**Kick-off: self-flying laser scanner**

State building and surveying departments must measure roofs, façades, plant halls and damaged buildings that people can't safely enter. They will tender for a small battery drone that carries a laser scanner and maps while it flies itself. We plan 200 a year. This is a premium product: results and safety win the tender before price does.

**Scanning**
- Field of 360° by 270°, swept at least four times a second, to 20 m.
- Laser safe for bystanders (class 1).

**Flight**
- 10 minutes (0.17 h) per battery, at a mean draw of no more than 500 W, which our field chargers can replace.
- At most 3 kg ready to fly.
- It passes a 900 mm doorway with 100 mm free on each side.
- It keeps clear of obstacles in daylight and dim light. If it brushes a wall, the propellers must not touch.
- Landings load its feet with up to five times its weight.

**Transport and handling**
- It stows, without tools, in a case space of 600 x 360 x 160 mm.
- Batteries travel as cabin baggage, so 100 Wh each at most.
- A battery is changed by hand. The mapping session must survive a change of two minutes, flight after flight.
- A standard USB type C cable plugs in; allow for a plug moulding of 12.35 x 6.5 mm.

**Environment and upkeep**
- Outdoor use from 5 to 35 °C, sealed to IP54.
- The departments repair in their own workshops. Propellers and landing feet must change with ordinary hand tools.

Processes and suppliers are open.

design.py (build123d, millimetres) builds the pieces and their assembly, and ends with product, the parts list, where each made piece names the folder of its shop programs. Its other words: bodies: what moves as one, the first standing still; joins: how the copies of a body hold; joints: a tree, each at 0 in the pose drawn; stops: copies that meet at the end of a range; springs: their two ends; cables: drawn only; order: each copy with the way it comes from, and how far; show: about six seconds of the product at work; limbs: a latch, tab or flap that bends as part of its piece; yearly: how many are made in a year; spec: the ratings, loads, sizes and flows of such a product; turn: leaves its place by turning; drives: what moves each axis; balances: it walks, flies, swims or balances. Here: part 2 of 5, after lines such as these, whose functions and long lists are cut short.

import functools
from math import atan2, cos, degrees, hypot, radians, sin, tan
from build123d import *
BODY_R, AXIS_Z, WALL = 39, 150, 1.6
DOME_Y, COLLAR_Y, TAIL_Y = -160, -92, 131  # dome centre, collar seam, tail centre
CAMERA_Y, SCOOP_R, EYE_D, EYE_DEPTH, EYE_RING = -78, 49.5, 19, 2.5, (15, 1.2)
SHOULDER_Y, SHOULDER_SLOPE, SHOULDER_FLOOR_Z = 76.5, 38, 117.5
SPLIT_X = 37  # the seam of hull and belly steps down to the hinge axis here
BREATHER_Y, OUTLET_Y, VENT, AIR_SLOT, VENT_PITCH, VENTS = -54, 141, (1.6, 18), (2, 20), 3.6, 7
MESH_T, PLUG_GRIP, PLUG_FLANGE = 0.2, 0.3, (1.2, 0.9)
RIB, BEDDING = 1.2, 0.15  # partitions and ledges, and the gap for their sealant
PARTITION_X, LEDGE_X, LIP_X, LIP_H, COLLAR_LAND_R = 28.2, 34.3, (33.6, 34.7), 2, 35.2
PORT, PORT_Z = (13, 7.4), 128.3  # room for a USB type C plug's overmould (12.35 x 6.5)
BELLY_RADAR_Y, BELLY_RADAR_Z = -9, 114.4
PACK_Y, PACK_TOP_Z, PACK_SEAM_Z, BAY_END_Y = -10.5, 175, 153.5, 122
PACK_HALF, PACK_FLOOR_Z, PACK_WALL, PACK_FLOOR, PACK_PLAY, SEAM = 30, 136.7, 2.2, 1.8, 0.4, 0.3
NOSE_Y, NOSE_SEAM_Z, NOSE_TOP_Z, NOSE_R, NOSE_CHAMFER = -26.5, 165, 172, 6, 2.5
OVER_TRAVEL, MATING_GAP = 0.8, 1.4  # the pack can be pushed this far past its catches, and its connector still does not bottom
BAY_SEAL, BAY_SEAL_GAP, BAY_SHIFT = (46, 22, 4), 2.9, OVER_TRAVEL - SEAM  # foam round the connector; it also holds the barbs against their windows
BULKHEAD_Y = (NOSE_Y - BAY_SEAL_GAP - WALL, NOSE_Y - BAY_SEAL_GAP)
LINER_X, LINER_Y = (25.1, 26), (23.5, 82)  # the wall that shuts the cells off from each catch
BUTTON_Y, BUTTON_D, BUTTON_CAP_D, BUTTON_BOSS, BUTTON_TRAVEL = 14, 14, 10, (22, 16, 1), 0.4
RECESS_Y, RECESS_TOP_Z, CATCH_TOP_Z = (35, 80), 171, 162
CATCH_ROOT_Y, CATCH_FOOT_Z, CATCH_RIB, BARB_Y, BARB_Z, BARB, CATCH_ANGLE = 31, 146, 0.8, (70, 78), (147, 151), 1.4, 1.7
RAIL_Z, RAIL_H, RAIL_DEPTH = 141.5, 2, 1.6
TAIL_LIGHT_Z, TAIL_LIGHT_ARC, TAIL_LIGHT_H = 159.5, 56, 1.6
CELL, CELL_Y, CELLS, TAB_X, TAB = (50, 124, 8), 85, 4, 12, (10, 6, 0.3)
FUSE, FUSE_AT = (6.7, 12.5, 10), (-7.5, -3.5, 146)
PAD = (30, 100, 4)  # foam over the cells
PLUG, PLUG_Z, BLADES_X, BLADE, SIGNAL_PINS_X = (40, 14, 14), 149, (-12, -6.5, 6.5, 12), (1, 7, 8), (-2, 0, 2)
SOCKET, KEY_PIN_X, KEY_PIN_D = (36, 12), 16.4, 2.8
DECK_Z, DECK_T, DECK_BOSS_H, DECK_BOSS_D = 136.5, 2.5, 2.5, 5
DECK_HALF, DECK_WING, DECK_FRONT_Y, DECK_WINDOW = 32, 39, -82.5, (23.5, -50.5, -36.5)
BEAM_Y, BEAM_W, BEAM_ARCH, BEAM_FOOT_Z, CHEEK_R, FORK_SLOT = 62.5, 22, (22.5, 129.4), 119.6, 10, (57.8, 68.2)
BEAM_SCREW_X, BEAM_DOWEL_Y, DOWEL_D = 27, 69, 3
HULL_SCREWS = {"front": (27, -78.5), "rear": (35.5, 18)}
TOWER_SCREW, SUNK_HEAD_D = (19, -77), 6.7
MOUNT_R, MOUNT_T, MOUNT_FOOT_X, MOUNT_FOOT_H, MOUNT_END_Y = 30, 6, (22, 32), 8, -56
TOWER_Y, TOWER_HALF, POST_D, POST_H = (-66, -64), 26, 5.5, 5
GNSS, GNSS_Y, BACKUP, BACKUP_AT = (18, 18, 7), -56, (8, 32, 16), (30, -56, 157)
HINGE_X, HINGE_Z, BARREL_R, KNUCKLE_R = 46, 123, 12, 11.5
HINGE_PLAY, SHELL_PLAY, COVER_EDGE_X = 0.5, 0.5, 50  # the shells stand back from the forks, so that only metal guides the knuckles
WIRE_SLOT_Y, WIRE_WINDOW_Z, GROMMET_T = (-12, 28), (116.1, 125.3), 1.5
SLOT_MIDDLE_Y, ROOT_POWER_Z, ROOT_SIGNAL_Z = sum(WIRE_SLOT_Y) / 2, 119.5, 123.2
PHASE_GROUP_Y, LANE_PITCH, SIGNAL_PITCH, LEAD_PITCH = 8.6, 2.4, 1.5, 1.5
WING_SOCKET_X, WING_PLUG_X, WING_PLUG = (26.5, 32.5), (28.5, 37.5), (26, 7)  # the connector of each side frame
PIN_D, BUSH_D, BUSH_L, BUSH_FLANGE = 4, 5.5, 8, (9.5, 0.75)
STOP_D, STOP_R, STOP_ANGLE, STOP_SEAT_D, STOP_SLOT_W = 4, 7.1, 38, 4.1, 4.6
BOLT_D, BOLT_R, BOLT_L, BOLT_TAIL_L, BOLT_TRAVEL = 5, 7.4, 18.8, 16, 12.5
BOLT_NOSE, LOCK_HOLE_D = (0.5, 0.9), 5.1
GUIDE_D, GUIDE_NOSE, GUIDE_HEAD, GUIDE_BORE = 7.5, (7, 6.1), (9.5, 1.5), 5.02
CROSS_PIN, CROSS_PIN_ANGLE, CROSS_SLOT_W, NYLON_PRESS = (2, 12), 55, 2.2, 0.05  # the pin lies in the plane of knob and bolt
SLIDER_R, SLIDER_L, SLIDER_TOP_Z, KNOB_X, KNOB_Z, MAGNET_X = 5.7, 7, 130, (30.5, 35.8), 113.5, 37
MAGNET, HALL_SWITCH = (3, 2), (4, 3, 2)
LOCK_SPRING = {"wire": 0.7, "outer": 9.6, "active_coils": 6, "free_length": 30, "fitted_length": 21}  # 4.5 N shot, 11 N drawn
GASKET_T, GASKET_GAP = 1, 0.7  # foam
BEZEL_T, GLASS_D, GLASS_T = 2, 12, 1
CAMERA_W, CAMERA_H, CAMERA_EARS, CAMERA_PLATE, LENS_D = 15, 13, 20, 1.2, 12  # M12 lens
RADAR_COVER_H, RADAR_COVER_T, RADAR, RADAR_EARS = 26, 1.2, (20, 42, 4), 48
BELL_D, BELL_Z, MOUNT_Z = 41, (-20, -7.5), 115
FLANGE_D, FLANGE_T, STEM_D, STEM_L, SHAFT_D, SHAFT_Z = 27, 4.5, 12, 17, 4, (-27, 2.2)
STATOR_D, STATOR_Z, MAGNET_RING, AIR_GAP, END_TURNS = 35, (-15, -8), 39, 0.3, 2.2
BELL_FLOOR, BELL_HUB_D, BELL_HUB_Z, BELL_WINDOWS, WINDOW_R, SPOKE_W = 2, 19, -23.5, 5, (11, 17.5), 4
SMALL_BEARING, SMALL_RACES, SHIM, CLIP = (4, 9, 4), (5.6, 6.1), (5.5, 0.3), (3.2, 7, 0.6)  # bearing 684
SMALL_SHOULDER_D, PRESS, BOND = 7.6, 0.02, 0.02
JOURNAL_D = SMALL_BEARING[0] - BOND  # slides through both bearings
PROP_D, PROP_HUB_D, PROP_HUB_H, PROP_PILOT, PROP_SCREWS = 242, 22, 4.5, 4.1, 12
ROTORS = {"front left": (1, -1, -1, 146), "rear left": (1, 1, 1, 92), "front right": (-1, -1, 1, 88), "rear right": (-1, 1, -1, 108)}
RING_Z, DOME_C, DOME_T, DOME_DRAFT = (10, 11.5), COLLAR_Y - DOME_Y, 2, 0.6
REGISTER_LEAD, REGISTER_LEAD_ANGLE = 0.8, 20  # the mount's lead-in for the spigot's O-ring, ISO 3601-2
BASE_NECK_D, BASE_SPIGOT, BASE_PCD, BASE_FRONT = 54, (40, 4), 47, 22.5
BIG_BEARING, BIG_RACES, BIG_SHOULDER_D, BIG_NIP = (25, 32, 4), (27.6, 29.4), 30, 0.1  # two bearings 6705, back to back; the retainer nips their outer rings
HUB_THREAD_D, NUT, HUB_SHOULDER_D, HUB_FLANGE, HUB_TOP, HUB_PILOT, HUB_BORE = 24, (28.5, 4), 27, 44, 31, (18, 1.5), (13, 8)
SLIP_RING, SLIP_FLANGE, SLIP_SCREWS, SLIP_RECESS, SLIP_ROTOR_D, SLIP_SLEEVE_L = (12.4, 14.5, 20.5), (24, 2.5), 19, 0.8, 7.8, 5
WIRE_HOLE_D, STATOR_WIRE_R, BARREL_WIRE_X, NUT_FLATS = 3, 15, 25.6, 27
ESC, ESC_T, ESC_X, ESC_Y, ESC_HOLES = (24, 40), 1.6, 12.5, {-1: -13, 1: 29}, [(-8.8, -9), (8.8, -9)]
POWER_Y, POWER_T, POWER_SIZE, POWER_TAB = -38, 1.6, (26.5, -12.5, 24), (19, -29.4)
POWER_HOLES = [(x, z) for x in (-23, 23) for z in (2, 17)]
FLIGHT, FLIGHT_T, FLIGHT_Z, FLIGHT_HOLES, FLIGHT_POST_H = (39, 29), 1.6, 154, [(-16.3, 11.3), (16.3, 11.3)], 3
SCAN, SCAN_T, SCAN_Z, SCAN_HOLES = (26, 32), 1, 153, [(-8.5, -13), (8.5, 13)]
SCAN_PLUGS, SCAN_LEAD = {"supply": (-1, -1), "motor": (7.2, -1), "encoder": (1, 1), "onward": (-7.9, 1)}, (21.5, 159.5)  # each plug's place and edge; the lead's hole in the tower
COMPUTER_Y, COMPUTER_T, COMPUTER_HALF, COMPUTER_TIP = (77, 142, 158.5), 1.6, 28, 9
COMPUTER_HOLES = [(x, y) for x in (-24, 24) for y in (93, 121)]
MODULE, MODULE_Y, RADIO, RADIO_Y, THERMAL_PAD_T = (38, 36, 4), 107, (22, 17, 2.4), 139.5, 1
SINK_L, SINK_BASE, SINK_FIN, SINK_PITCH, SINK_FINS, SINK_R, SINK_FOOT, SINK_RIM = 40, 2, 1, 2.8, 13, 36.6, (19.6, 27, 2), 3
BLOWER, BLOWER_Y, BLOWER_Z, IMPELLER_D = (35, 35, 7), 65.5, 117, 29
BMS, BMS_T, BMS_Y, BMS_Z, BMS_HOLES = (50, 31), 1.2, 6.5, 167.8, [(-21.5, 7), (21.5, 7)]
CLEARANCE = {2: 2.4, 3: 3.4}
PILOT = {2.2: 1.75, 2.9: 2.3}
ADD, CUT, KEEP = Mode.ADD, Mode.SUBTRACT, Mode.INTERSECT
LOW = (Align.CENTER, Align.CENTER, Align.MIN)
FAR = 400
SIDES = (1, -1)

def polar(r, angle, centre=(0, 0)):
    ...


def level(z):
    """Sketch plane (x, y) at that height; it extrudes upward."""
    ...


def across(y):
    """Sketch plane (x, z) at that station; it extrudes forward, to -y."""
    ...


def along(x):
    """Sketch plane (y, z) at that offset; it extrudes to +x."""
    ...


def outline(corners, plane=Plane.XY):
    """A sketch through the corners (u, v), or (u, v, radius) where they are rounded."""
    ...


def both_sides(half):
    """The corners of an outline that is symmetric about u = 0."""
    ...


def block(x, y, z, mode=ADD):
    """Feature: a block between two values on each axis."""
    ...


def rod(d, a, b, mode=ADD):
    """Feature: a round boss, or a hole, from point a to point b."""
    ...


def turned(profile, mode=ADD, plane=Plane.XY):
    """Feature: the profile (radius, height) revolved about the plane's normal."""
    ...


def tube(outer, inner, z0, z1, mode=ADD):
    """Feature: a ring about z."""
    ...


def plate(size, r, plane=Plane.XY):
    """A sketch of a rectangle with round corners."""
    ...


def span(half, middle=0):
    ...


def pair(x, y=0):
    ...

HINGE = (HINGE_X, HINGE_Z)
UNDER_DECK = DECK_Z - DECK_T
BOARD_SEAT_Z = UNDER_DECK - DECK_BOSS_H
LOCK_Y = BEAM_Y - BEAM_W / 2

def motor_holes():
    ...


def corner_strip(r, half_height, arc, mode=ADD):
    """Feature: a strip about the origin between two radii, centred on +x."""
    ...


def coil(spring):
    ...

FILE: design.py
def motor_base_profile():
    """Flange, and a stem that carries the stator outside and two bearings inside."""
    seat, wide, stem = (SMALL_BEARING[1] + BOND) / 2, SMALL_BEARING[2], STEM_D / 2 - 0.015
    outside = [(FLANGE_D / 2 - 0.4, 0), (FLANGE_D / 2, -0.4), (FLANGE_D / 2, -FLANGE_T), (stem + 0.3, -FLANGE_T), (stem + 0.3, STATOR_Z[1]), (stem, STATOR_Z[1]), (stem, 0.3 - STEM_L), (stem - 0.3, -STEM_L)]
    inside = [(seat + 0.3, 0), (seat, -0.3), (seat, -wide), (SMALL_SHOULDER_D / 2, -wide), (SMALL_SHOULDER_D / 2, wide - STEM_L), (seat, wide - STEM_L), (seat, 0.3 - STEM_L), (seat + 0.3, -STEM_L)]
    return outside + inside[::-1]


def make_motor_base():
    with BuildPart() as base:
        turned(motor_base_profile())
        for u, v in motor_holes():
            rod(3, (u, v, 0), (u, v, -FLANGE_T), CUT)
    return base.part


def motor_bell_profile():
    """A cup with a step for the magnet ring and a hub for the propeller."""
    r, ring, floor, bore = BELL_D / 2, MAGNET_RING / 2, BELL_Z[0] + BELL_FLOOR, SHAFT_D / 2
    return [(bore, BELL_HUB_Z), (BELL_HUB_D / 2 - 0.3, BELL_HUB_Z), (BELL_HUB_D / 2, BELL_HUB_Z + 0.3), (BELL_HUB_D / 2, BELL_Z[0]), (r - 1.5, BELL_Z[0]), (r, BELL_Z[0] + 1.5), (r, BELL_Z[1]),
            (ring + 0.3, BELL_Z[1]), (ring, BELL_Z[1] - 0.3), (ring, STATOR_Z[0]), (ring - 1, STATOR_Z[0]), (ring - 1, floor), (bore, floor)]


def bell_windows():
    with BuildSketch() as windows:
        Circle(WINDOW_R[1])
        Circle(WINDOW_R[0], mode=CUT)
        with PolarLocations(0, BELL_WINDOWS):
            Rectangle(BELL_D, SPOKE_W, align=(Align.MIN, Align.CENTER), mode=CUT)
        fillet(windows.vertices(), 2.2)
    return windows.sketch


def make_motor_bell():
    with BuildPart() as bell:
        turned(motor_bell_profile())
        extrude(bell_windows(), BELL_HUB_Z, mode=CUT)
        for x in span(PROP_SCREWS / 2):
            rod(3, (x, 0, 0), (x, 0, BELL_HUB_Z), CUT)
    return bell.part


def motor_shaft_profile():
    """The collar takes the thrust into the lower bearing; the clip's groove carries the hanging weight."""
    r, collar, floor, groove = JOURNAL_D / 2, SHIM[0] / 2, BELL_Z[0] + BELL_FLOOR, (SHIM[1], SHIM[1] + CLIP[2] + 0.05)
    tight = (SHAFT_D + PRESS) / 2
    return [(0, SHAFT_Z[0]), (tight - 0.3, SHAFT_Z[0]), (tight, SHAFT_Z[0] + 0.5), (tight, floor), (collar, floor), (collar, -STEM_L), (r, -STEM_L), (r, groove[0]),
            (CLIP[0] / 2, groove[0]), (CLIP[0] / 2, groove[1]), (r, groove[1]), (r, SHAFT_Z[1] - 0.3), (r - 0.3, SHAFT_Z[1]), (0, SHAFT_Z[1])]


def make_motor_shaft():
    with BuildPart() as shaft:
        turned(motor_shaft_profile())
    return shaft.part


def wound_stator(outer, inner, z, turns, slots, coil_r):
    """A stack of laminations with a coil on each tooth; the coils lie between the two radii."""
    with BuildPart() as stator:
        tube(outer, inner, *z)
        with Locations((0, 0, sum(z) / 2)), PolarLocations(sum(coil_r) / 2, slots):
            Box(coil_r[1] - coil_r[0], 1.8 * coil_r[0] * tan(radians(180 / slots)), z[1] - z[0] + 2 * turns)
    return stator.part


def ring(outer, inner, z0, z1):
    with BuildPart() as part:
        tube(outer, inner, z0, z1)
    return part.part


def make_lift_stator():
    return wound_stator(STATOR_D, STEM_D, STATOR_Z, END_TURNS, 12, (10, STATOR_D / 2 - 1.2))


def make_lift_magnet_ring():
    with BuildPart() as magnets:
        tube(MAGNET_RING - 0.04, STATOR_D + 2 * AIR_GAP, *STATOR_Z)
        with Locations((0, 0, sum(STATOR_Z) / 2)), PolarLocations(STATOR_D / 2 + AIR_GAP, 14):
            Box(1.6, 1.2, STATOR_Z[1] - STATOR_Z[0], mode=CUT)
    return magnets.part


# ======================================================================== body shells
@functools.cache
def capsule(inset=0.0):
    """The round body from the collar seam to the tail, with the flat top and its scoop."""
    r, top = BODY_R - inset, PACK_TOP_Z - inset
    with BuildPart() as form:
        with BuildSketch(level(AXIS_Z)):
            with BuildLine():
                Polyline((0, TAIL_Y + r), (0, COLLAR_Y - inset), (r, COLLAR_Y - inset), (r, TAIL_Y))
                RadiusArc((r, TAIL_Y), (0, TAIL_Y + r), -r)
            make_face()
        revolve(axis=Axis((0, 0, AXIS_Z), (0, 1, 0)))
        scoop = SCOOP_R + inset
        extrude(outline([(PACK_Y - scoop, FAR), (PACK_Y - scoop, top, scoop), (FAR, top), (FAR, FAR)], along(-FAR / 2)), FAR, mode=CUT)
    return form.part


def shoulder_section(inset, plane):
    """Both shoulders: a slope from the body to the hinge barrel, and a flat underside."""
    r, slope = BARREL_R - inset, radians(SHOULDER_SLOPE)
    top, foot, floor = polar(r, 90 - SHOULDER_SLOPE, HINGE), polar(r, 235, HINGE), SHOULDER_FLOOR_Z + inset
    root = (PACK_HALF, top[1] + (top[0] - PACK_HALF) * tan(slope))
    knee = (foot[0] - (floor - foot[1]) / tan(radians(35)), floor)
    with BuildSketch(plane) as section:
        add(outline(both_sides([(0, floor), (*knee, 4), foot, HINGE, top, root, (0, root[1])])))
        with GridLocations(2 * HINGE_X, 0, 2, 1), Locations((0, HINGE_Z)):
            Circle(r)
    return section.sketch


@functools.cache
def body_form(inset=0.0):
    """The body's outer form, or with an inset the room inside it."""
    with BuildPart() as shoulders:
        extrude(shoulder_section(inset, across(0)), SHOULDER_Y - inset, both=True)
        if not inset:
            ends = shoulders.faces().filter_by(Axis.Y)
            fillet([e for f in ends for e in f.edges() if e.center().Z < AXIS_Z - 5], 2.5)
    with BuildPart() as form:
        add(capsule(inset))
        add(shoulders.part)
        if not inset:
            fillet(form.edges(Select.NEW), 4)
    return form.part


def belly_side():
    """All that lies below the seam of hull and belly."""
    return outline(both_sides([(0, 0), (FAR, 0), (FAR, HINGE_Z), (SPLIT_X, HINGE_Z), (SPLIT_X, DECK_Z), (0, DECK_Z)]), across(FAR))


@functools.cache
def body_shell():
    """The hollow body with the land for the collar's gasket, and its openings for the knuckles and the wires."""
    r = KNUCKLE_R + HINGE_PLAY + SHELL_PLAY
    with BuildPart() as shell:
        add(body_form())
        add(body_form(WALL), mode=CUT)
        turned([(COLLAR_LAND_R, 0), (BODY_R - WALL / 2, 0), (BODY_R - WALL / 2, -RIB), (COLLAR_LAND_R, -RIB)], plane=Plane(LIDAR))
        for s in SIDES:
            room = [(s * x, z) for x, z in [(HINGE_X - r - 0.3, 0), (FAR, 0), (FAR, AXIS_Z), (COVER_EDGE_X, AXIS_Z), (COVER_EDGE_X, HINGE_Z + r), (HINGE_X, HINGE_Z + r), (HINGE_X - r - 0.3, HINGE_Z)]]
            for y in (FORK_SLOT[1], -FORK_SLOT[0]):
                extrude(outline(room, across(y + SHELL_PLAY)), FORK_SLOT[1] - FORK_SLOT[0] + 2 * SHELL_PLAY, mode=CUT)
            block((s * (HINGE_X - BOLT_R), s * FAR), WIRE_SLOT_Y, (0, HINGE_Z + 3), CUT)
    return shell.part


def bay_side(play, shift=0.0):
    """The battery's skin from the side: what lies behind the front seam and above the side seam."""
    y, z, end = PACK_Y + play - shift, PACK_SEAM_Z + play, BAY_END_Y + play - shift
    return outline([(y, FAR), (y, z, 9 - play), (end, z), (end, PACK_FLOOR_Z if play > 0 else 0), (FAR, PACK_FLOOR_Z if play > 0 else 0), (FAR, FAR)], along(-FAR / 2))


def camera_eye(way):
    """Feature: a conical recess with a raised ring round the window's seat, in the top (1) or the bottom (-1) of the body."""
    plane = Plane((0, CAMERA_Y, AXIS_Z + way * BODY_R), (1, 0, 0), (0, 0, way))
    glass, floor = GLASS_D / 2 + 0.1, -EYE_DEPTH - GLASS_T
    turned([(0, -1), (glass, -1), (EYE_D / 2 + 1, -WALL - 0.2), (glass + 2, floor - 1), (0, floor - 1)], plane=plane)
    turned([(0, 1), (EYE_D / 2 + 1.3, 1), (glass + 0.6, -EYE_DEPTH), (glass, -EYE_DEPTH), (glass, floor), (glass - 1.3, floor), (glass - 1.3, floor - 2), (0, floor - 2)], CUT, plane)
    turned([(glass + 0.3, -EYE_DEPTH - 0.3), (EYE_RING[0] / 2, -EYE_DEPTH - 0.3), (EYE_RING[0] / 2, EYE_RING[1] - EYE_DEPTH, 0.4), (glass + 0.3, EYE_RING[1] - EYE_DEPTH, 0.4)], plane=plane)


def dams(gap):
    """What fills each shoulder round the beams' outer cheeks, and so parts the wet hinge barrels from the dry room."""
    y = (FORK_SLOT[1] + SHELL_PLAY, BEAM_Y + BEAM_W / 2)
    with BuildPart() as fill:
        for s, e in CORNERS:
            block((s * (FORK_FLOOR_X - 1 + 9 * gap), s * FAR), [e * v for v in y], (0, DECK_Z + RIB))
        extrude(shoulder_section(WALL / 2, across(0)), SHOULDER_Y, both=True, mode=KEEP)
        extrude(offset(beam_outline(across(0)), gap, mode=Mode.PRIVATE) if gap else beam_outline(across(0)), SHOULDER_Y, both=True, mode=CUT)
        extrude(deck_outline(BEDDING), DECK_Z, mode=CUT)
    return fill.part


def make_hull():
    """Collar, shoulders and the double walls of the battery bay. The bay ends in a bulkhead round the connector, and ledges close the shoulders against the deck."""
    bay, front, end = PACK_HALF + PACK_PLAY, PACK_Y - BAY_SHIFT, BAY_END_Y - BAY_SHIFT
    with BuildPart() as inside:
        block(span(bay + WALL), (BULKHEAD_Y[0], end), (DECK_Z, FAR))
        extrude(bay_side(-WALL, BAY_SHIFT), FAR)
        for s in SIDES:
            (x, y), foot = HULL_SCREWS["front"], DECK_Z + MOUNT_FOOT_H
            rod(POST_D + 1.5, (s * x, y, foot), (s * x, y, foot + 11))
            block((s * x, s * FAR), span(1.5, y), (foot, foot + 11))
            block((s * bay, s * FAR), (BARB_Y[0] - 3, BARB_Y[1] + 2), (BARB_Z[0] - 1.5, PACK_SEAM_Z))
        add(capsule(WALL / 2), mode=KEEP)
    with BuildPart() as ledges:
        for s in SIDES:
            block((s * LEDGE_X, s * FAR), span(BEAM_Y + BEAM_W / 2), (DECK_Z, DECK_Z + RIB))
        extrude(shoulder_section(WALL / 2, across(0)), SHOULDER_Y, both=True, mode=KEEP)
    with BuildPart() as upper_dams:
        add(dams(BEDDING))
        block(span(FAR), span(FAR), (HINGE_Z, FAR), KEEP)
        block(span(HINGE_X), span(FAR), (0, HINGE_Z + CHEEK_R / 2), CUT)
    with BuildPart() as hull:
        add(body_shell())
        add([inside.part, ledges.part])
        for x, y in pair(*HULL_SCREWS["rear"]):
            rod(POST_D + 0.5, (x, y, DECK_Z), (x, y, PACK_SEAM_Z - 1))
        extrude(belly_side(), 2 * FAR, mode=CUT)
        add(upper_dams.part)
        extrude(bay_side(0, BAY_SHIFT), FAR, mode=CUT)
        block(span(bay), (front, FAR), (0, FAR), CUT)
        extrude(nose_section(-PACK_PLAY, across(PACK_Y + 1)), PACK_Y + 1 - BULKHEAD_Y[1], mode=CUT)
        block(span(SOCKET[0] / 2 + BEDDING), (BULKHEAD_Y[0] - 1, NOSE_Y), (0, PLUG_Z + SOCKET[1] / 2 + BEDDING), CUT)
        for s in SIDES:
            block((s * (bay - RAIL_DEPTH), s * (bay + 0.5)), (front, end), span(RAIL_H / 2, RAIL_Z))
            block((s * PACK_HALF, s * (PACK_HALF + BARB + 0.6)), (BARB_Y[0] - 1.5, BARB_Y[1] + 0.05), (BARB_Z[0] - 0.5, BARB_Z[1] + 0.5), CUT)
            for (x, y), z in zip(HULL_SCREWS.values(), (DECK_Z + MOUNT_FOOT_H, DECK_Z)):
                rod(PILOT[2.9], (s * x, y, z), (s * x, y, z + 9.8), CUT)
        camera_eye(1)
    return hull.part


def gasket_frame(outer, inner, thickness):
    with BuildPart() as frame:
        with BuildSketch():
            Rectangle(*outer[:2])
            Rectangle(*inner, mode=CUT)
        extrude(amount=thickness)
    return frame.part


def make_bay_seal():
    return gasket_frame(BAY_SEAL, SOCKET, BAY_SEAL[2])


SINK_LAND_Z = BOARD_SEAT_Z - COMPUTER_T - MODULE[2] - THERMAL_PAD_T - SINK_BASE
DUCT_GASKET = (2 * SINK_FOOT[0] + 3, SINK_L), ((SINK_FINS - 1) * SINK_PITCH + SINK_FIN + 1.2, SINK_L - 2 * SINK_RIM + 1.2)


def make_duct_gasket():
    return gasket_frame(*DUCT_GASKET, GASKET_T)


COLLAR_GASKET = (2 * BODY_R - 1.4, 2 * COLLAR_LAND_R)


def make_collar_gasket():
    return ring(*COLLAR_GASKET, 0, GASKET_T)


DOWN_CAMERA_Z = AXIS_Z - BODY_R + EYE_DEPTH + GLASS_T + 1.3 + CAMERA_H


def air_duct():
    """Outside air only: from slots under the blower through the fins to slots in the tail. The heat sink's base closes the window in its roof."""
    mouth, sink, roof, top = BLOWER_Y + BLOWER[1] / 2 + BEDDING, MODULE_Y - SINK_L / 2, SINK_LAND_Z - GASKET_GAP, BLOWER_Z + BLOWER[2]
    with BuildPart() as duct:
        extrude(outline([(mouth, 0), (mouth, top), (mouth + RIB, top), (sink - 0.2, roof), (FAR, roof), (FAR, 0)], along(-BODY_R)), 2 * BODY_R)
        passage = [(mouth + RIB, 0), (mouth + RIB, top - 1.4), (sink - 0.6, roof - RIB), (FAR, roof - RIB), (FAR, 0)]
        extrude(outline(passage, along(-BODY_R)), 2 * BODY_R, mode=CUT)
        block(span(IMPELLER_D / 2 - 2), (mouth - 1, mouth + RIB), (BLOWER_Z + 0.8, top - 1.4), CUT)
        block(span(DUCT_GASKET[1][0] / 2), span(DUCT_GASKET[1][1] / 2, MODULE_Y), (0, FAR), CUT)
        # the blower is bedded on a saddle round its intake
        block(span(BLOWER[0] / 2), (BLOWER_Y - BLOWER[1] / 2, mouth), (0, BLOWER_Z))
        block(span(IMPELLER_D / 2), span(IMPELLER_D / 2, BLOWER_Y), (0, FAR), CUT)
        add(capsule(WALL / 2), mode=KEEP)
    return duct.part


def port_outline(more):
    """The USB port's opening, made larger all round; it extrudes forward."""
    return plate([v + 2 * more for v in PORT], 3 + more, across(FAR).shift_origin((0, FAR, PORT_Z)))


def port_skin(more, depths):
    """The tail's skin round the port, between two depths."""
    with BuildPart() as patch:
        extrude(port_outline(more), FAR - TAIL_Y)
        add(capsule(depths[0]), mode=KEEP)
        add(capsule(depths[1]), mode=CUT)
    return patch.part


def make_belly():
    """The lower cover, with the air duct, the seats of radar and camera, and the USB port. Its shoulders bear on the beams; partitions keep the locks outside the dry room."""
    floor, end = AXIS_Z - BODY_R, BAY_END_Y - BAY_SHIFT - WALL
    with BuildPart() as inside:
        for s in SIDES:
            for y in span(BEAM_Y):
                block((s * (BEAM_ARCH[0] + 0.5), s * (FORK_FLOOR_X - 1)), span(BEAM_W / 2, y), (0, BEAM_FOOT_Z))
            for y in [(LOCK_Y + 0.5, FORK_SLOT[0] - SHELL_PLAY), (SHELL_PLAY - FORK_SLOT[0], -LOCK_Y - 0.5)]:
                block((s * (FORK_FLOOR_X - 1), s * (HINGE_X + CHEEK_R / 2)), y, (0, BEAM_FOOT_Z))
            block((s * PARTITION_X, s * (PARTITION_X + RIB)), span(LOCK_Y - BEDDING), (0, UNDER_DECK - BEDDING))
        block(span(FAR), span(WING_PLUG[0] / 2 + 0.5 + BEDDING, SLOT_MIDDLE_Y), (SHOULDER_FLOOR_Z + WALL, FAR), CUT)
        block(span(FAR), span(1, DECK_WINDOW[1] + LEAD_PITCH), (UNDER_DECK - 2, FAR), CUT)
        extrude(shoulder_section(WALL / 2, across(0)), SHOULDER_Y, both=True, mode=KEEP)
        for y in span(BEAM_Y):
            extrude(beam_outline(across(y + BEAM_W / 2)), BEAM_W, mode=CUT)
    with BuildPart() as posts:
        for s in SIDES:
            rod(POST_D, (s * CAMERA_EARS / 2, CAMERA_Y, floor), (s * CAMERA_EARS / 2, CAMERA_Y, DOWN_CAMERA_Z - CAMERA_PLATE))
            block((s * CAMERA_W / 3, s * (CAMERA_W / 2 + 0.3)), span(POST_D, CAMERA_Y), (floor + EYE_DEPTH + GLASS_T + 1, FAR), CUT)
            block(span(1, s * RADAR[0] / 3), span(RADAR[1] / 2, BELLY_RADAR_Y), (floor, BELLY_RADAR_Z))
        # behind the hull a rim closes the belly against the deck
        block(span(FAR), (end, FAR), (DECK_Z - WALL, DECK_Z))
        extrude(deck_outline(BEDDING).moved(Pos(0, 0, UNDER_DECK)), DECK_T, mode=CUT)
        add(capsule(WALL / 2), mode=KEEP)
    with BuildPart() as lips:
        for s in SIDES:
            for y in ((COLLAR_Y + RIB + BEDDING, -SHOULDER_Y - 3), (SHOULDER_Y + 5, end - BEDDING)):
                block([s * x for x in LIP_X], y, (DECK_Z - 2 * LIP_H, DECK_Z + LIP_H))
        add(capsule(WALL / 2), mode=KEEP)
    with BuildPart() as lower_dams:
        add(dams(0))
        block(span(FAR), span(FAR), (0, HINGE_Z), KEEP)
    with BuildPart() as belly:
        add(body_shell())
        extrude(belly_side(), 2 * FAR, mode=KEEP)
        add([inside.part, posts.part, lips.part, lower_dams.part, air_duct(), port_skin(PLUG_FLANGE[0] + 0.6, (WALL / 2, WALL + PLUG_FLANGE[1]))])
        camera_eye(-1)
        for s in SIDES:
            for y in span(BEAM_Y):
                rod(CLEARANCE[3], (s * BEAM_SCREW_X, y, 0), (s * BEAM_SCREW_X, y, BEAM_FOOT_Z), CUT)
            rod(PILOT[2.2], (s * CAMERA_EARS / 2, CAMERA_Y, DOWN_CAMERA_Z), (s * CAMERA_EARS / 2, CAMERA_Y, DOWN_CAMERA_Z - 8), CUT)
            for e in SIDES:
                block((s * (KNOB_X[0] - 0.4), s * (KNOB_X[1] + 0.4)), (e * (LOCK_Y + 0.5), e * (LOCK_Y - SLIDER_L - BOLT_TRAVEL - 0.5)), (0, HINGE_Z), CUT)
        with BuildSketch(level(floor)):
            for y, (width, length) in ((BREATHER_Y, VENT), (BLOWER_Y, AIR_SLOT), (OUTLET_Y, AIR_SLOT)):
                with Locations((0, y)), GridLocations(VENT_PITCH, 0, VENTS, 1):
                    SlotOverall(length, width, 90)
        extrude(amount=SINK_LAND_Z - GASKET_GAP - RIB - 0.2 - floor, mode=CUT)
        extrude(port_outline(0), FAR - TAIL_Y - BODY_R / 2, mode=CUT)
        add(port_skin(PLUG_FLANGE[0] + BEDDING, (-1, PLUG_FLANGE[1])), mode=CUT)
    return belly.part


def make_port_plug():
    """A soft bung for the USB port. Its flange stops in a recess, flush with the tail, and has a nick for a fingernail."""
    with BuildPart() as plug:
        add(port_skin(PLUG_FLANGE[0], (0, PLUG_FLANGE[1])))
        block(span(2.5), (TAIL_Y, FAR), (PORT_Z + PORT[1] / 2 + PLUG_GRIP + 0.2, FAR), CUT)
        add(port_skin(PLUG_GRIP, (PLUG_FLANGE[1] / 2, WALL + PLUG_FLANGE[1])))
    return plug.part


def make_vent_mesh():
    """A patch of water-repellent cloth inside the belly, through which the dry room and the barometer breathe."""
    with BuildPart() as mesh:
        block(span(VENTS * VENT_PITCH / 2 + 2), span(VENT[1] / 2 + 2, BREATHER_Y), (0, UNDER_DECK))
        add(capsule(WALL), mode=KEEP)
        add(capsule(WALL + MESH_T), mode=CUT)
    return mesh.part


# ======================================================================== battery
def nose_section(inset, plane):
    half, top, foot = PACK_HALF - inset, NOSE_TOP_Z - inset, PACK_FLOOR_Z + min(inset, PACK_FLOOR)
    return outline(both_sides([(0, foot), (half, foot), (half, NOSE_SEAM_Z + 1 - inset / 2), (half - 5 + inset / 2, top, 2), (0, top)]), plane)

@functools.cache
def pack_core(inset=0.0):
    """The narrow box that slides in the bay, with its nose and its round tail."""
    half = PACK_HALF - inset
    with BuildPart() as core:
        extrude(outline(both_sides([(0, NOSE_Y + inset), (half, NOSE_Y + inset, NOSE_R - inset), (half, FAR), (0, FAR)])), FAR)
        extrude(nose_section(inset, across(FAR)), 2 * FAR, mode=KEEP)
        block(span(FAR), (BAY_END_Y + SEAM + inset, FAR), (PACK_FLOOR_Z + min(inset, PACK_FLOOR), FAR))
        add(capsule(min(inset, WALL)), mode=KEEP)
    return core.part


def tray_side():
    """All that lies below the seam of tray and cover."""
    return outline([(-FAR, 0), (-FAR, NOSE_SEAM_Z), (BAY_END_Y + SEAM, NOSE_SEAM_Z), (BAY_END_Y + SEAM, PACK_SEAM_Z + SEAM), (FAR, PACK_SEAM_Z + SEAM), (FAR, 0)], along(-FAR / 2))


def make_battery_tray():
    """Each side wall has a springy tongue with a finger ledge, and a barb that catches in the bay. The tongue bends into a drained pocket; all other walls rise to the cover."""
    inner, ledge_y = PACK_HALF - PACK_WALL, (RECESS_Y[0] + 0.7, RECESS_Y[1] - 0.7)
    with BuildPart() as ledges:
        side = [(ledge_y[0], PACK_SEAM_Z + 0.7), (ledge_y[1], PACK_SEAM_Z + 0.7), (ledge_y[1], CATCH_TOP_Z - 4), (ledge_y[1] - 14, CATCH_TOP_Z + 1, 30), (ledge_y[0] + 5, CATCH_TOP_Z, 8), (ledge_y[0], CATCH_TOP_Z - 3)]
        extrude(outline(side, along(-FAR / 2)), FAR)
        block(span(PACK_HALF - 1), span(FAR), span(FAR), CUT)
        add(capsule(), mode=KEEP)
    with BuildPart() as walls:
        for s in SIDES:
            for y in ((PACK_Y + SEAM + WALL + BEDDING, CATCH_ROOT_Y - 0.5), (RECESS_Y[1] + 0.3, BAY_END_Y + SEAM + PACK_WALL)):
                block((s * inner, s * PACK_HALF), y, (PACK_SEAM_Z, FAR))
            block((s * inner, s * FAR), (BAY_END_Y + SEAM, BAY_END_Y + SEAM + PACK_WALL), (PACK_SEAM_Z, FAR))
            block([s * x for x in LINER_X], LINER_Y, (CATCH_FOOT_Z - 1 - RIB, FAR))
            block((s * LINER_X[0], s * inner), LINER_Y, (CATCH_FOOT_Z - 1 - RIB, CATCH_FOOT_Z - 1))
            for y in ((LINER_Y[0], LINER_Y[0] + RIB), (LINER_Y[1] - RIB, LINER_Y[1])):
                block((s * LINER_X[0], s * inner), y, (CATCH_FOOT_Z - 1, FAR))
        add(capsule(WALL + BEDDING), mode=KEEP)
    with BuildPart() as tray:
        add(pack_core())
        add(pack_core(PACK_WALL), mode=CUT)
        extrude(tray_side(), FAR, mode=KEEP)
        add([ledges.part, walls.part])
        for s in SIDES:
            wall = (s * inner, s * PACK_HALF)
            block(wall, ledge_y, (NOSE_SEAM_Z - 1, RECESS_TOP_Z - 0.7))
            block((s * (inner - CATCH_RIB), s * inner), (CATCH_ROOT_Y - 6, RECESS_Y[0] + 6), (CATCH_FOOT_Z, NOSE_SEAM_Z))
            block((s * (inner - 1), s * FAR), (CATCH_ROOT_Y, RECESS_Y[1] + 0.3), (CATCH_FOOT_Z - 1, CATCH_FOOT_Z), CUT)
            block((s * (inner - 1), s * FAR), (ledge_y[1], RECESS_Y[1] + 0.3), (CATCH_FOOT_Z - 1, FAR), CUT)
            barb = [(s * inner, BARB_Y[0]), (s * PACK_HALF, BARB_Y[0]), (s * (PACK_HALF + BARB), BARB_Y[1] - 2), (s * (PACK_HALF + BARB), BARB_Y[1]), (s * inner, BARB_Y[1])]
            extrude(outline(barb, level(BARB_Z[0])), BARB_Z[1] - BARB_Z[0])
            block((s * (inner - 1), s * inner), (NOSE_Y + NOSE_R, BAY_END_Y + PACK_WALL), (PACK_FLOOR_Z + 1, RAIL_Z + RAIL_H + 0.5))
            block((s * (PACK_HALF - RAIL_DEPTH), s * FAR), (-FAR, BAY_END_Y + SEAM), span(RAIL_H / 2 + 0.25, RAIL_Z), CUT)
        # posts for the board, a seat for the fuse, and the pocket of the plug
        block(span(FUSE[0] / 2, FUSE_AT[0]), (NOSE_Y + PLUG[1] + 1, FUSE_AT[1] + FUSE[1] / 2), (PACK_FLOOR_Z + 1, FUSE_AT[2]))
        for x, y in BMS_HOLES:
            rod(POST_D, (x, BMS_Y + y, PACK_FLOOR_Z + 1), (x, BMS_Y + y, BMS_Z))
            rod(PILOT[2.2], (x, BMS_Y + y, BMS_Z), (x, BMS_Y + y, BMS_Z - 7), CUT)
        block(span(PLUG[0] / 2 + WALL), (NOSE_Y + 1, NOSE_Y + PLUG[1] + WALL), (PACK_FLOOR_Z + 1, PLUG_Z - PLUG[2] / 4))
        block(span(PLUG[0] / 2 + 0.1), (-FAR, NOSE_Y + PLUG[1]), (PLUG_Z - PLUG[2] / 2, PLUG_Z + PLUG[2] / 2 + 0.2), CUT)
    return tray.part


def tail_light_slot(play, depth, mode=ADD):
    """Feature: an arc round the tail, between two depths under the skin."""
    r = (BODY_R**2 - (TAIL_LIGHT_Z - AXIS_Z) ** 2) ** 0.5
    with BuildPart() as arc:
        corner_strip((r - depth[1], r - depth[0]), TAIL_LIGHT_H / 2 + play, TAIL_LIGHT_ARC + 4 * play)
    add(Pos(0, TAIL_Y, TAIL_LIGHT_Z) * Rot(0, 0, 90) * arc.part, mode=mode)


def make_battery_cover():
    """The flat top with its skirts and finger recesses; it carries on the body's skin."""
    with BuildPart() as skin:
        add(capsule())
        extrude(bay_side(SEAM), FAR, mode=KEEP)
    with BuildPart() as room:
        add(capsule(WALL))
        block(span(FAR), (-FAR, PACK_Y + SEAM + WALL), span(FAR), CUT)
        for s in SIDES:
            block((s * (PACK_HALF + 0.15), s * FAR), (RECESS_Y[0] - WALL, RECESS_Y[1] + WALL), span(FAR), CUT)
    with BuildPart() as nose:
        add(pack_core())
        block(span(FAR), (PACK_Y + SEAM + WALL, FAR), span(FAR), CUT)
        block(span(FAR), span(FAR), (0, NOSE_SEAM_Z), CUT)
    with BuildPart() as cover:
        add(skin.part)
        add(room.part, mode=CUT)
        block(span(FAR), span(FAR), (0, PACK_SEAM_Z + SEAM), CUT)
        block(span(PACK_HALF + 0.15), (-FAR, BAY_END_Y + SEAM), (0, NOSE_SEAM_Z), CUT)
        add(nose.part)
        extrude(nose_section(PACK_WALL, across(BUTTON_Y)), BUTTON_Y - NOSE_Y - NOSE_R, mode=CUT)
        for s in SIDES:
            block((s * (PACK_HALF - 2 * PACK_WALL), s * FAR), RECESS_Y, (0, RECESS_TOP_Z), CUT)
        chamfered = [(NOSE_Y - 1, NOSE_TOP_Z - NOSE_CHAMFER - 1), (NOSE_Y + NOSE_CHAMFER + 1, NOSE_TOP_Z + 1), (NOSE_Y - 1, NOSE_TOP_Z + 1)]
        extrude(outline(chamfered, along(-FAR / 2)), FAR, mode=CUT)
        # a boss that sheds rain; the switch is bedded in its bore
        foot, crown, high = BUTTON_BOSS
        turned([(0, -1), (foot / 2, -1), (foot / 2, 0), (crown / 2 + 0.8, high / 3, 2), (crown / 2, high, 0.4), (0, high)], plane=Plane((0, BUTTON_Y, PACK_TOP_Z)))
        rod(BUTTON_D + BEDDING, (0, BUTTON_Y, BMS_Z), (0, BUTTON_Y, FAR), CUT)
        tail_light_slot(0.05, (-1, 4), CUT)
    return cover.part


def make_tail_light():
    with BuildPart() as light:
        tail_light_slot(0, (0.1, 2.6))
    return light.part


def make_cell():
    with BuildPart() as cell:
        Box(*CELL)
        fillet(cell.edges().filter_by(Axis.Y), 1.5)
        with Locations((0, -(CELL[1] + TAB[1]) / 2, 0)), GridLocations(2 * TAB_X, 0, 2, 1):
            Box(*TAB)
    return cell.part


def make_cell_pad():
    with BuildPart() as pad:
        extrude(plate(PAD, 3), PAD[2])
    return pad.part


def blades(y, play, mode):
    """Feature: four power blades, three signal blades and the key pin, between two stations."""
    for x, t in [(x, BLADE[0]) for x in BLADES_X] + [(x, BLADE[0] / 2) for x in SIGNAL_PINS_X]:
        block(span(t / 2 + play, x), y, span(BLADE[2] / 2 + 5 * play), mode)
    rod(KEY_PIN_D + 6 * play, (KEY_PIN_X, y[0], 0), (KEY_PIN_X, y[1], 0), mode)


def make_battery_plug():
    with BuildPart() as plug:
        block(span(PLUG[0] / 2), (0, PLUG[1]), span(PLUG[2] / 2))
        block(span(PLUG[0] / 2 - 1.2), (0, 3), span(PLUG[2] / 2 - 1.2), CUT)
        block(span(BLADES_X[-1] + 2.5), (0, 3), span(PLUG[2] / 2 - 2.2))
        blades((0, BLADE[1] + MATING_GAP), 0.03, CUT)
    return plug.part


def make_battery_socket():
    """Its foot stands on the deck, and fills the slot in the hull's bulkhead."""
    with BuildPart() as socket:
        block(span(SOCKET[0] / 2), (POWER_Y - NOSE_Y, -MATING_GAP), span(SOCKET[1] / 2))
        block(span(SOCKET[0] / 2), [y - NOSE_Y for y in BULKHEAD_Y], (DECK_Z - PLUG_Z, 0))
        blades((-MATING_GAP, BLADE[1]), 0, ADD)
    return socket.part


BUTTON_H = PACK_TOP_Z + BUTTON_BOSS[2] - 0.4 - BMS_Z - BMS_T


def make_button_body():
    with BuildPart() as body:
        Cylinder(BUTTON_D / 2, BUTTON_H, align=LOW)
        with Locations((0, 0, BUTTON_H - 2 - BUTTON_TRAVEL)):
            Cylinder(BUTTON_CAP_D / 2 + 0.05, BUTTON_H, align=LOW, mode=CUT)
    return body.part


def make_button_cap():
    with BuildPart() as cap:
        turned([(0, BUTTON_H - 2), (BUTTON_CAP_D / 2, BUTTON_H - 2), (BUTTON_CAP_D / 2, BUTTON_H + 0.3, 0.5), (2, BUTTON_H + 0.3), (1.5, BUTTON_H), (0, BUTTON_H)])
    return cap.part


# ======================================================================== chassis and locks
def esc_place(side, end):
    """Each motor drive hangs under the deck with its phase pads toward the hinge's wire slot."""
    return Pos(side * ESC_X, ESC_Y[end], BOARD_SEAT_Z) * Rot(0, 0, 90 + 90 * end) * Rot(0, 180, 0)


def point(place, x, y, z=0):
    return (place * Pos(x, y, z)).position


def deck_bosses():
    drives = [point(esc_place(s, e), *hole) for s, e, *_ in ROTORS.values() for hole in ESC_HOLES]
    return [(round(p.X, 3), round(p.Y, 3)) for p in drives] + COMPUTER_HOLES


def deck_holes():
    """Plain holes through the deck, by diameter."""
    both = lambda *places: [(s * x, y) for x, y in places for s in SIDES]
    return {CLEARANCE[3]: both((BEAM_SCREW_X, BEAM_Y), (BEAM_SCREW_X, -BEAM_Y), *HULL_SCREWS.values()),
            DOWEL_D + 0.1: both((BEAM_SCREW_X, BEAM_DOWEL_Y), (BEAM_SCREW_X, -BEAM_DOWEL_Y)), CLEARANCE[2]: both(TOWER_SCREW)}


def deck_outline(more=0.0):
    """With more, the room round the deck, without its window."""
    wing = BEAM_Y + BEAM_W / 2
    with BuildSketch() as plan:
        add(outline(both_sides([(0, DECK_FRONT_Y), (DECK_HALF, DECK_FRONT_Y, 3), (DECK_HALF, -wing + 1, 5), (DECK_WING, -wing + 8, 5), (DECK_WING, wing - 8, 5), (DECK_HALF, wing - 1, 5), (DECK_HALF, TAIL_Y), (0, TAIL_Y)])))
        with Locations((0, TAIL_Y)):
            Circle(DECK_HALF)
        if more:
            offset(amount=more)
        else:
            with Locations((0, sum(DECK_WINDOW[1:]) / 2)):
                RectangleRounded(2 * DECK_WINDOW[0], DECK_WINDOW[2] - DECK_WINDOW[1], 3.5, mode=CUT)
    return plan.sketch


def make_deck():
    """The floor of the battery bay and the datum of the chassis, with bosses for the boards under it."""
    with BuildPart() as deck:
        extrude(deck_outline().moved(Pos(0, 0, UNDER_DECK)), DECK_T)
        for x, y in deck_bosses():
            rod(DECK_BOSS_D, (x, y, BOARD_SEAT_Z), (x, y, UNDER_DECK))
            rod(2, (x, y, BOARD_SEAT_Z), (x, y, DECK_Z), CUT)
        for d, places in deck_holes().items():
            for x, y in places:
                rod(d, (x, y, UNDER_DECK), (x, y, DECK_Z), CUT)
        with Locations(*[(s * BEAM_SCREW_X, BEAM_Y, DECK_Z) for s in SIDES]):
            CounterSinkHole(CLEARANCE[3] / 2, SUNK_HEAD_D / 2, counter_sink_angle=90)
    return deck.part


def beam_outline(plane=Plane.XY):
    """A bridge under the deck, with a round cheek about each hinge axis."""
    top, foot = polar(CHEEK_R, 90 - SHOULDER_SLOPE, HINGE), polar(CHEEK_R, 235, HINGE)
    crest = (top[0] - (UNDER_DECK - top[1]) / tan(radians(SHOULDER_SLOPE)), UNDER_DECK)
    knee = (foot[0] - (BEAM_FOOT_Z - foot[1]) / tan(radians(35)), BEAM_FOOT_Z, 5)
    with BuildSketch(plane) as section:
        add(outline(both_sides([(0, BEAM_ARCH[1]), (*BEAM_ARCH, 3.5), (BEAM_ARCH[0], BEAM_FOOT_Z), knee, foot, HINGE, top, crest, (0, UNDER_DECK)])))
        with GridLocations(2 * HINGE_X, 0, 2, 1), Locations((0, HINGE_Z)):
            Circle(CHEEK_R)
    return section.sketch


STOP_AT, BOLT_AT = polar(STOP_R, STOP_ANGLE, HINGE), polar(BOLT_R, 180, HINGE)
FORK_FLOOR_X = HINGE_X - KNUCKLE_R - HINGE_PLAY


def beam_bores():
    return [(PIN_D - PRESS, HINGE), (STOP_D - PRESS, STOP_AT), (BOLT_D, BOLT_AT)]


def make_hinge_beam():
    """Drawn as the rear one, about its own middle; each end is a fork for a frame's knuckle."""
    half = BEAM_W / 2
    with BuildPart() as beam:
        extrude(beam_outline(across(half)), BEAM_W)
        for s in SIDES:
            block((s * FORK_FLOOR_X, s * FAR), [y - BEAM_Y for y in FORK_SLOT], (0, FAR), CUT)
            for d, (x, z) in beam_bores():
                rod(d, (s * x, -half, z), (s * x, half, z), CUT)
            rod(GUIDE_NOSE[0], (s * BOLT_AT[0], -half, BOLT_AT[1]), (s * BOLT_AT[0], 0, BOLT_AT[1]), CUT)
            rod(3, (s * BEAM_SCREW_X, 0, BEAM_FOOT_Z), (s * BEAM_SCREW_X, 0, UNDER_DECK), CUT)
            rod(DOWEL_D - PRESS, (s * BEAM_SCREW_X, BEAM_DOWEL_Y - BEAM_Y, BEAM_FOOT_Z), (s * BEAM_SCREW_X, BEAM_DOWEL_Y - BEAM_Y, UNDER_DECK), CUT)
    return beam.part


GUIDE_L, CROSS_PIN_Z = SLIDER_L + LOCK_SPRING["fitted_length"], -SLIDER_L / 2


def lock_bolt_profile():
    """From the beam's face: a tail in the guide, and a shank that passes through the knuckle into the fork's far cheek."""
    r = BOLT_D / 2 - 0.02
    return [(0, -BOLT_TAIL_L), (r, -BOLT_TAIL_L), (r, BOLT_L - BOLT_NOSE[1]), (r - BOLT_NOSE[0], BOLT_L), (0, BOLT_L)]


def make_lock_bolt():
    with BuildPart() as bolt:
        turned(lock_bolt_profile())
        rod(CROSS_PIN[0] - PRESS, (-BOLT_D, 0, CROSS_PIN_Z), (BOLT_D, 0, CROSS_PIN_Z), CUT)
    return bolt.part


def bolt_guide_profile():
    """From the beam's face: a nose that is pressed through the near cheek, a body for slider and spring, and a head for the spring."""
    bore, nose, r, head, back = GUIDE_BORE / 2, (GUIDE_NOSE[0] + 1.5 * PRESS) / 2, GUIDE_D / 2, GUIDE_HEAD[0] / 2, -GUIDE_L - GUIDE_HEAD[1]
    return [(bore, GUIDE_NOSE[1]), (nose - 0.3, GUIDE_NOSE[1]), (nose, GUIDE_NOSE[1] - 0.5), (nose, 0), (r, 0), (r, -GUIDE_L), (head, -GUIDE_L), (head, back), (bore, back)]


def cross_slot():
    """The centres of its ends: the cross pin is free when the bolt is shot, and meets the far end when it is drawn."""
    return CROSS_PIN_Z + 0.3, CROSS_PIN_Z - BOLT_TRAVEL + (CROSS_SLOT_W - CROSS_PIN[0]) / 2


def make_bolt_guide():
    """It guides the bolt over 22 mm at the least; the knob, 10 mm off the axis, could jam it only at a friction of 1.1."""
    near, far = cross_slot()
    with BuildPart() as guide:
        turned(bolt_guide_profile())
        with BuildSketch(Plane.YZ), Locations((0, (near + far) / 2)):
            SlotCenterToCenter(near - far, CROSS_SLOT_W, 90)
        extrude(amount=GUIDE_D, both=True, mode=CUT)
    return guide.part


def make_lock_spring():
    return coil(LOCK_SPRING)


def slider_pin_hole():
    """From outside the slider's top to the pin's far end."""
    return [(x, 0, z) for r in (CROSS_PIN[1] / 2 + 3.5, -CROSS_PIN[1] / 2 - 0.5) for x, z in [polar(r, CROSS_PIN_ANGLE, BOLT_AT)]]


def make_lock_slider():
    """A ring on the guide, pinned to the bolt. It is the same from both ends, so one piece serves all four corners. The two knobs under a shoulder are pinched together to fold."""
    half, (x, z) = SLIDER_L / 2, BOLT_AT
    with BuildPart() as slider:
        rod(2 * SLIDER_R, (x, -half, z), (x, half, z))
        extrude(outline([(MAGNET_X - MAGNET[0], z), (x + SLIDER_R - 0.5, z), (x + SLIDER_R - 0.5, SLIDER_TOP_Z, 1), (MAGNET_X - MAGNET[0], SLIDER_TOP_Z, 1)], across(half)), SLIDER_L)
        extrude(outline([(KNOB_X[0], KNOB_Z), (KNOB_X[1], KNOB_Z), (KNOB_X[1], z), (x - SLIDER_R + 0.5, z), (KNOB_X[0], BEAM_FOOT_Z)], across(half)), SLIDER_L)
        for y in (-2, 0, 2):
            rod(1, (KNOB_X[0], y, KNOB_Z), (KNOB_X[1], y, KNOB_Z), CUT)
        rod(GUIDE_D + 0.5, (x, -half, z), (x, half, z), CUT)
        rod(CROSS_PIN[0] - NYLON_PRESS, *slider_pin_hole(), CUT)
        rod(MAGNET[0] + 0.1, (MAGNET_X, 0, SLIDER_TOP_Z - MAGNET[1]), (MAGNET_X, 0, SLIDER_TOP_Z), CUT)
    return slider.part


def wing_plug_nose(mode):
    block((WING_PLUG_X[0], WING_SOCKET_X[1]), span(WING_PLUG[0] / 2 - 0.7), span(WING_PLUG[1] / 2 - 0.7, HINGE_Z), mode)


def make_wing_socket():
    """It hangs under the deck, and fills the notch in the belly's partition."""
    with BuildPart() as socket:
        block(WING_SOCKET_X, span(WING_PLUG[0] / 2 + 0.5), (SHOULDER_FLOOR_Z + WALL + BEDDING, UNDER_DECK))
        wing_plug_nose(CUT)
    return socket.part


def make_wing_plug():
    with BuildPart() as plug:
        block((WING_SOCKET_X[1], WING_PLUG_X[1]), span(WING_PLUG[0] / 2), span(WING_PLUG[1] / 2, HINGE_Z))
        wing_plug_nose(ADD)
    return plug.part


def make_hinge_bush():
    with BuildPart() as bush:
        tube(BUSH_FLANGE[0], PIN_D + 0.05, -BUSH_FLANGE[1], 0)
        tube(BUSH_D, PIN_D + 0.05, 0, BUSH_L)
    return bush.part


LIDAR = Pos(0, COLLAR_Y, AXIS_Z) * Rot(90, 0, 0)
BASE_SCREWS = [polar(BASE_PCD / 2, a) for a in range(45, 360, 90)]
BASE_DOWEL, ENCODER_WIRE, STATOR_WIRE = polar(BASE_PCD / 2, 90), polar(BASE_PCD / 2, 180), polar(STATOR_WIRE_R, 30)


def mount_outline(feet_only=False):
    """The disc that carries the lidar, and the two feet that reach back over the front beam."""
    with BuildSketch() as face:
        with Locations((0, DECK_Z + MOUNT_FOOT_H / 2 - AXIS_Z)), GridLocations(sum(MOUNT_FOOT_X), 0, 2, 1):
            Rectangle(MOUNT_FOOT_X[1] - MOUNT_FOOT_X[0], MOUNT_FOOT_H)
        if not feet_only:
            Circle(MOUNT_R)
            offset(amount=2.2)
            offset(amount=-2.2)
    return face.sketch


def mount_holes():
    """Holes through the disc, by diameter."""
    return {CLEARANCE[3]: BASE_SCREWS, DOWEL_D + 0.1: [BASE_DOWEL], WIRE_HOLE_D: [ENCODER_WIRE, STATOR_WIRE], CLEARANCE[2]: [(x, 0) for x in span(SLIP_SCREWS / 2)], HUB_BORE[1]: [(0, 0)]}


def foot_holes():
    """Holes down through the feet: diameter, x, and station in the aircraft."""
    return [(d, s * BEAM_SCREW_X, y) for s in SIDES for d, y in ((CLEARANCE[3], -BEAM_Y), (DOWEL_D + 0.1, -BEAM_DOWEL_Y), (CLEARANCE[3], HULL_SCREWS["front"][1]))]


def make_lidar_mount():
    """Drawn in the lidar's own axes, with z forward from the collar seam."""
    with BuildPart() as mount:
        extrude(mount_outline(), -MOUNT_T)
        extrude(mount_outline(True), COLLAR_Y - MOUNT_END_Y)
        rod(BASE_SPIGOT[0], (0, 0, 0), (0, 0, -BASE_SPIGOT[1]), CUT)
        turned([(0, 0), (BASE_SPIGOT[0] / 2 + REGISTER_LEAD * tan(radians(REGISTER_LEAD_ANGLE)), 0), (BASE_SPIGOT[0] / 2, -REGISTER_LEAD), (0, -REGISTER_LEAD)], CUT)
        rod(SLIP_FLANGE[0] + 0.05, (0, 0, 0), (0, 0, SLIP_BACK), CUT)
        for d, places in mount_holes().items():
            for x, y in places:
                rod(d, (x, y, 0), (x, y, -MOUNT_T), CUT)
        for d, x, y in foot_holes():
            rod(d, (x, -MOUNT_R, COLLAR_Y - y), (x, 0, COLLAR_Y - y), CUT)
    return mount.part


UP_CAMERA_Z = AXIS_Z + BODY_R - EYE_DEPTH - GLASS_T - 1.3 - CAMERA_H
POWER_AT = Plane((0, POWER_Y, AXIS_Z), (1, 0, 0), (0, -1, 0)).location
FLIGHT_AT = Plane((0, TOWER_Y[1] + FLIGHT_POST_H, FLIGHT_Z), (-1, 0, 0), (0, 1, 0)).location
SCAN_AT = Plane((0, TOWER_Y[0] - POST_H, SCAN_Z), (0, 0, 1), (0, -1, 0)).location
COMPUTER_AT = Pos(0, MODULE_Y, BOARD_SEAT_Z) * Rot(0, 180, 0)


def make_tower():
    """A wall with a board on each face, arms for the power board, and a shelf for the upward camera and the satellite patch."""
    narrow, step, shelf = MOUNT_FOOT_X[0] - 1, AXIS_Z - 1, (UP_CAMERA_Z - WALL, UP_CAMERA_Z)
    with BuildPart() as tower:
        extrude(outline(both_sides([(0, DECK_Z), (narrow, DECK_Z), (narrow, step), (TOWER_HALF, step), (TOWER_HALF, shelf[1]), (0, shelf[1])]), across(TOWER_Y[1])), TOWER_Y[1] - TOWER_Y[0])
        block(span(narrow), (TOWER_SCREW[1] - 3.5, DECK_WINDOW[1] - 2), (DECK_Z, DECK_Z + 2))
        block(span(CAMERA_EARS / 2 + 3), (CAMERA_Y - CAMERA_W / 2, GNSS_Y + GNSS[1] / 2), shelf)
        for s in SIDES:
            x, y = s * TOWER_SCREW[0], TOWER_SCREW[1]
            block((s * (TOWER_HALF - WALL), s * TOWER_HALF), (TOWER_Y[1], POWER_Y - POWER_T - 6), (step, shelf[0]))
            extrude(outline([(y, DECK_Z), (TOWER_Y[0], DECK_Z), (TOWER_Y[0], step + 6), (y, DECK_Z + 5)], along(s * (narrow - WALL / 2) - WALL / 2)), WALL)
            for d, mode in ((POST_D, ADD), (PILOT[2.2], CUT)):
                rod(d, (s * CAMERA_EARS / 2, CAMERA_Y, shelf[1] - 5), (s * CAMERA_EARS / 2, CAMERA_Y, shelf[1]), mode)
                rod(min(d, DECK_BOSS_D), (x, y, DECK_Z), (x, y, DECK_Z + 8), mode)
            rod(3, point(FLIGHT_AT, s * FLIGHT_HOLES[0][0], -FLIGHT[1] / 2 + 1.5), point(FLIGHT_AT, s * FLIGHT_HOLES[0][0], -FLIGHT[1] / 2 + 1.5, -FLIGHT_POST_H - 1))
        # a ledge on each side carries a backup store, clear of the screw under it
        for s in SIDES:
            block((s * (narrow - 1), s * (BACKUP_AT[0] + BACKUP[0] / 2 - 0.5)), span(BACKUP[1] / 2 - 4, BACKUP_AT[1]), (step - RIB, step))
        posts = [(place, hole, 0, -high - 1) for place, holes, high in ((FLIGHT_AT, FLIGHT_HOLES, FLIGHT_POST_H), (SCAN_AT, SCAN_HOLES, POST_H)) for hole in holes]
        for place, hole, seat, root in posts + [(POWER_AT, hole, POWER_T, POWER_Y - TOWER_Y[0]) for hole in POWER_HOLES]:
            rod(POST_D, point(place, *hole, seat), point(place, *hole, root))
            rod(PILOT[2.2], point(place, *hole, seat), point(place, *hole, seat + (6 if seat else -6)), CUT)
        block((SCAN_LEAD[0] - 1.8, SCAN_LEAD[0] + 1.8), (TOWER_Y[0] - 0.1, TOWER_Y[1] + 0.1), span(4, SCAN_LEAD[1]), CUT)
        rod(7, (0, CAMERA_Y, shelf[0]), (0, CAMERA_Y, shelf[1]), CUT)
    return tower.part


def sink_section():
    """The heat sink's profile, down from the computer board; its fins follow the belly."""
    base = MODULE[2] + THERMAL_PAD_T
    below_axis = AXIS_Z - BOARD_SEAT_Z + COMPUTER_T
    half = [(0, base), (SINK_FOOT[0], base), (SINK_FOOT[0], 0), (SINK_FOOT[1], 0), (SINK_FOOT[1], SINK_FOOT[2]), (SINK_FOOT[0] + 1.5, SINK_FOOT[2]), (SINK_FOOT[0] + 1.5, base + SINK_BASE)]
    for k in range(SINK_FINS // 2, -1, -1):
        x = k * SINK_PITCH
        tip = round((SINK_R**2 - (x + SINK_FIN / 2) ** 2) ** 0.5 - below_axis, 1)
        half += [(x + SINK_FIN / 2, base + SINK_BASE), (x + SINK_FIN / 2, tip), (x - SINK_FIN / 2, tip), (x - SINK_FIN / 2, base + SINK_BASE)]
    return both_sides(half[1:-2])


SINK_LAND = MODULE[2] + THERMAL_PAD_T + SINK_BASE


def make_heat_sink():
    """The fins are cut back at both ends, which leaves a land all round for the duct's gasket."""
    with BuildPart() as sink:
        extrude(outline(sink_section(), across(SINK_L / 2)), SINK_L)
        for s in SIDES:
            block(span(FAR), (s * (SINK_L / 2 - SINK_RIM), s * FAR), (SINK_LAND, FAR), CUT)
        for x, y in COMPUTER_HOLES:
            rod(CLEARANCE[2], (x, y - MODULE_Y, 0), (x, y - MODULE_Y, SINK_FOOT[2]), CUT)
    return sink.part


# ======================================================================== lidar head
BEARING_Z = (BASE_FRONT + BIG_NIP - 2 * BIG_BEARING[2], BASE_FRONT + BIG_NIP)
SLIP_BACK = -BASE_SPIGOT[1] - SLIP_RECESS
YOKE_SCREWS = SCAN_HOLES + [(-x, y) for x, y in SCAN_HOLES]
SPINDLE = Pos(0, 0, DOME_C) * Rot(0, 90, 0)
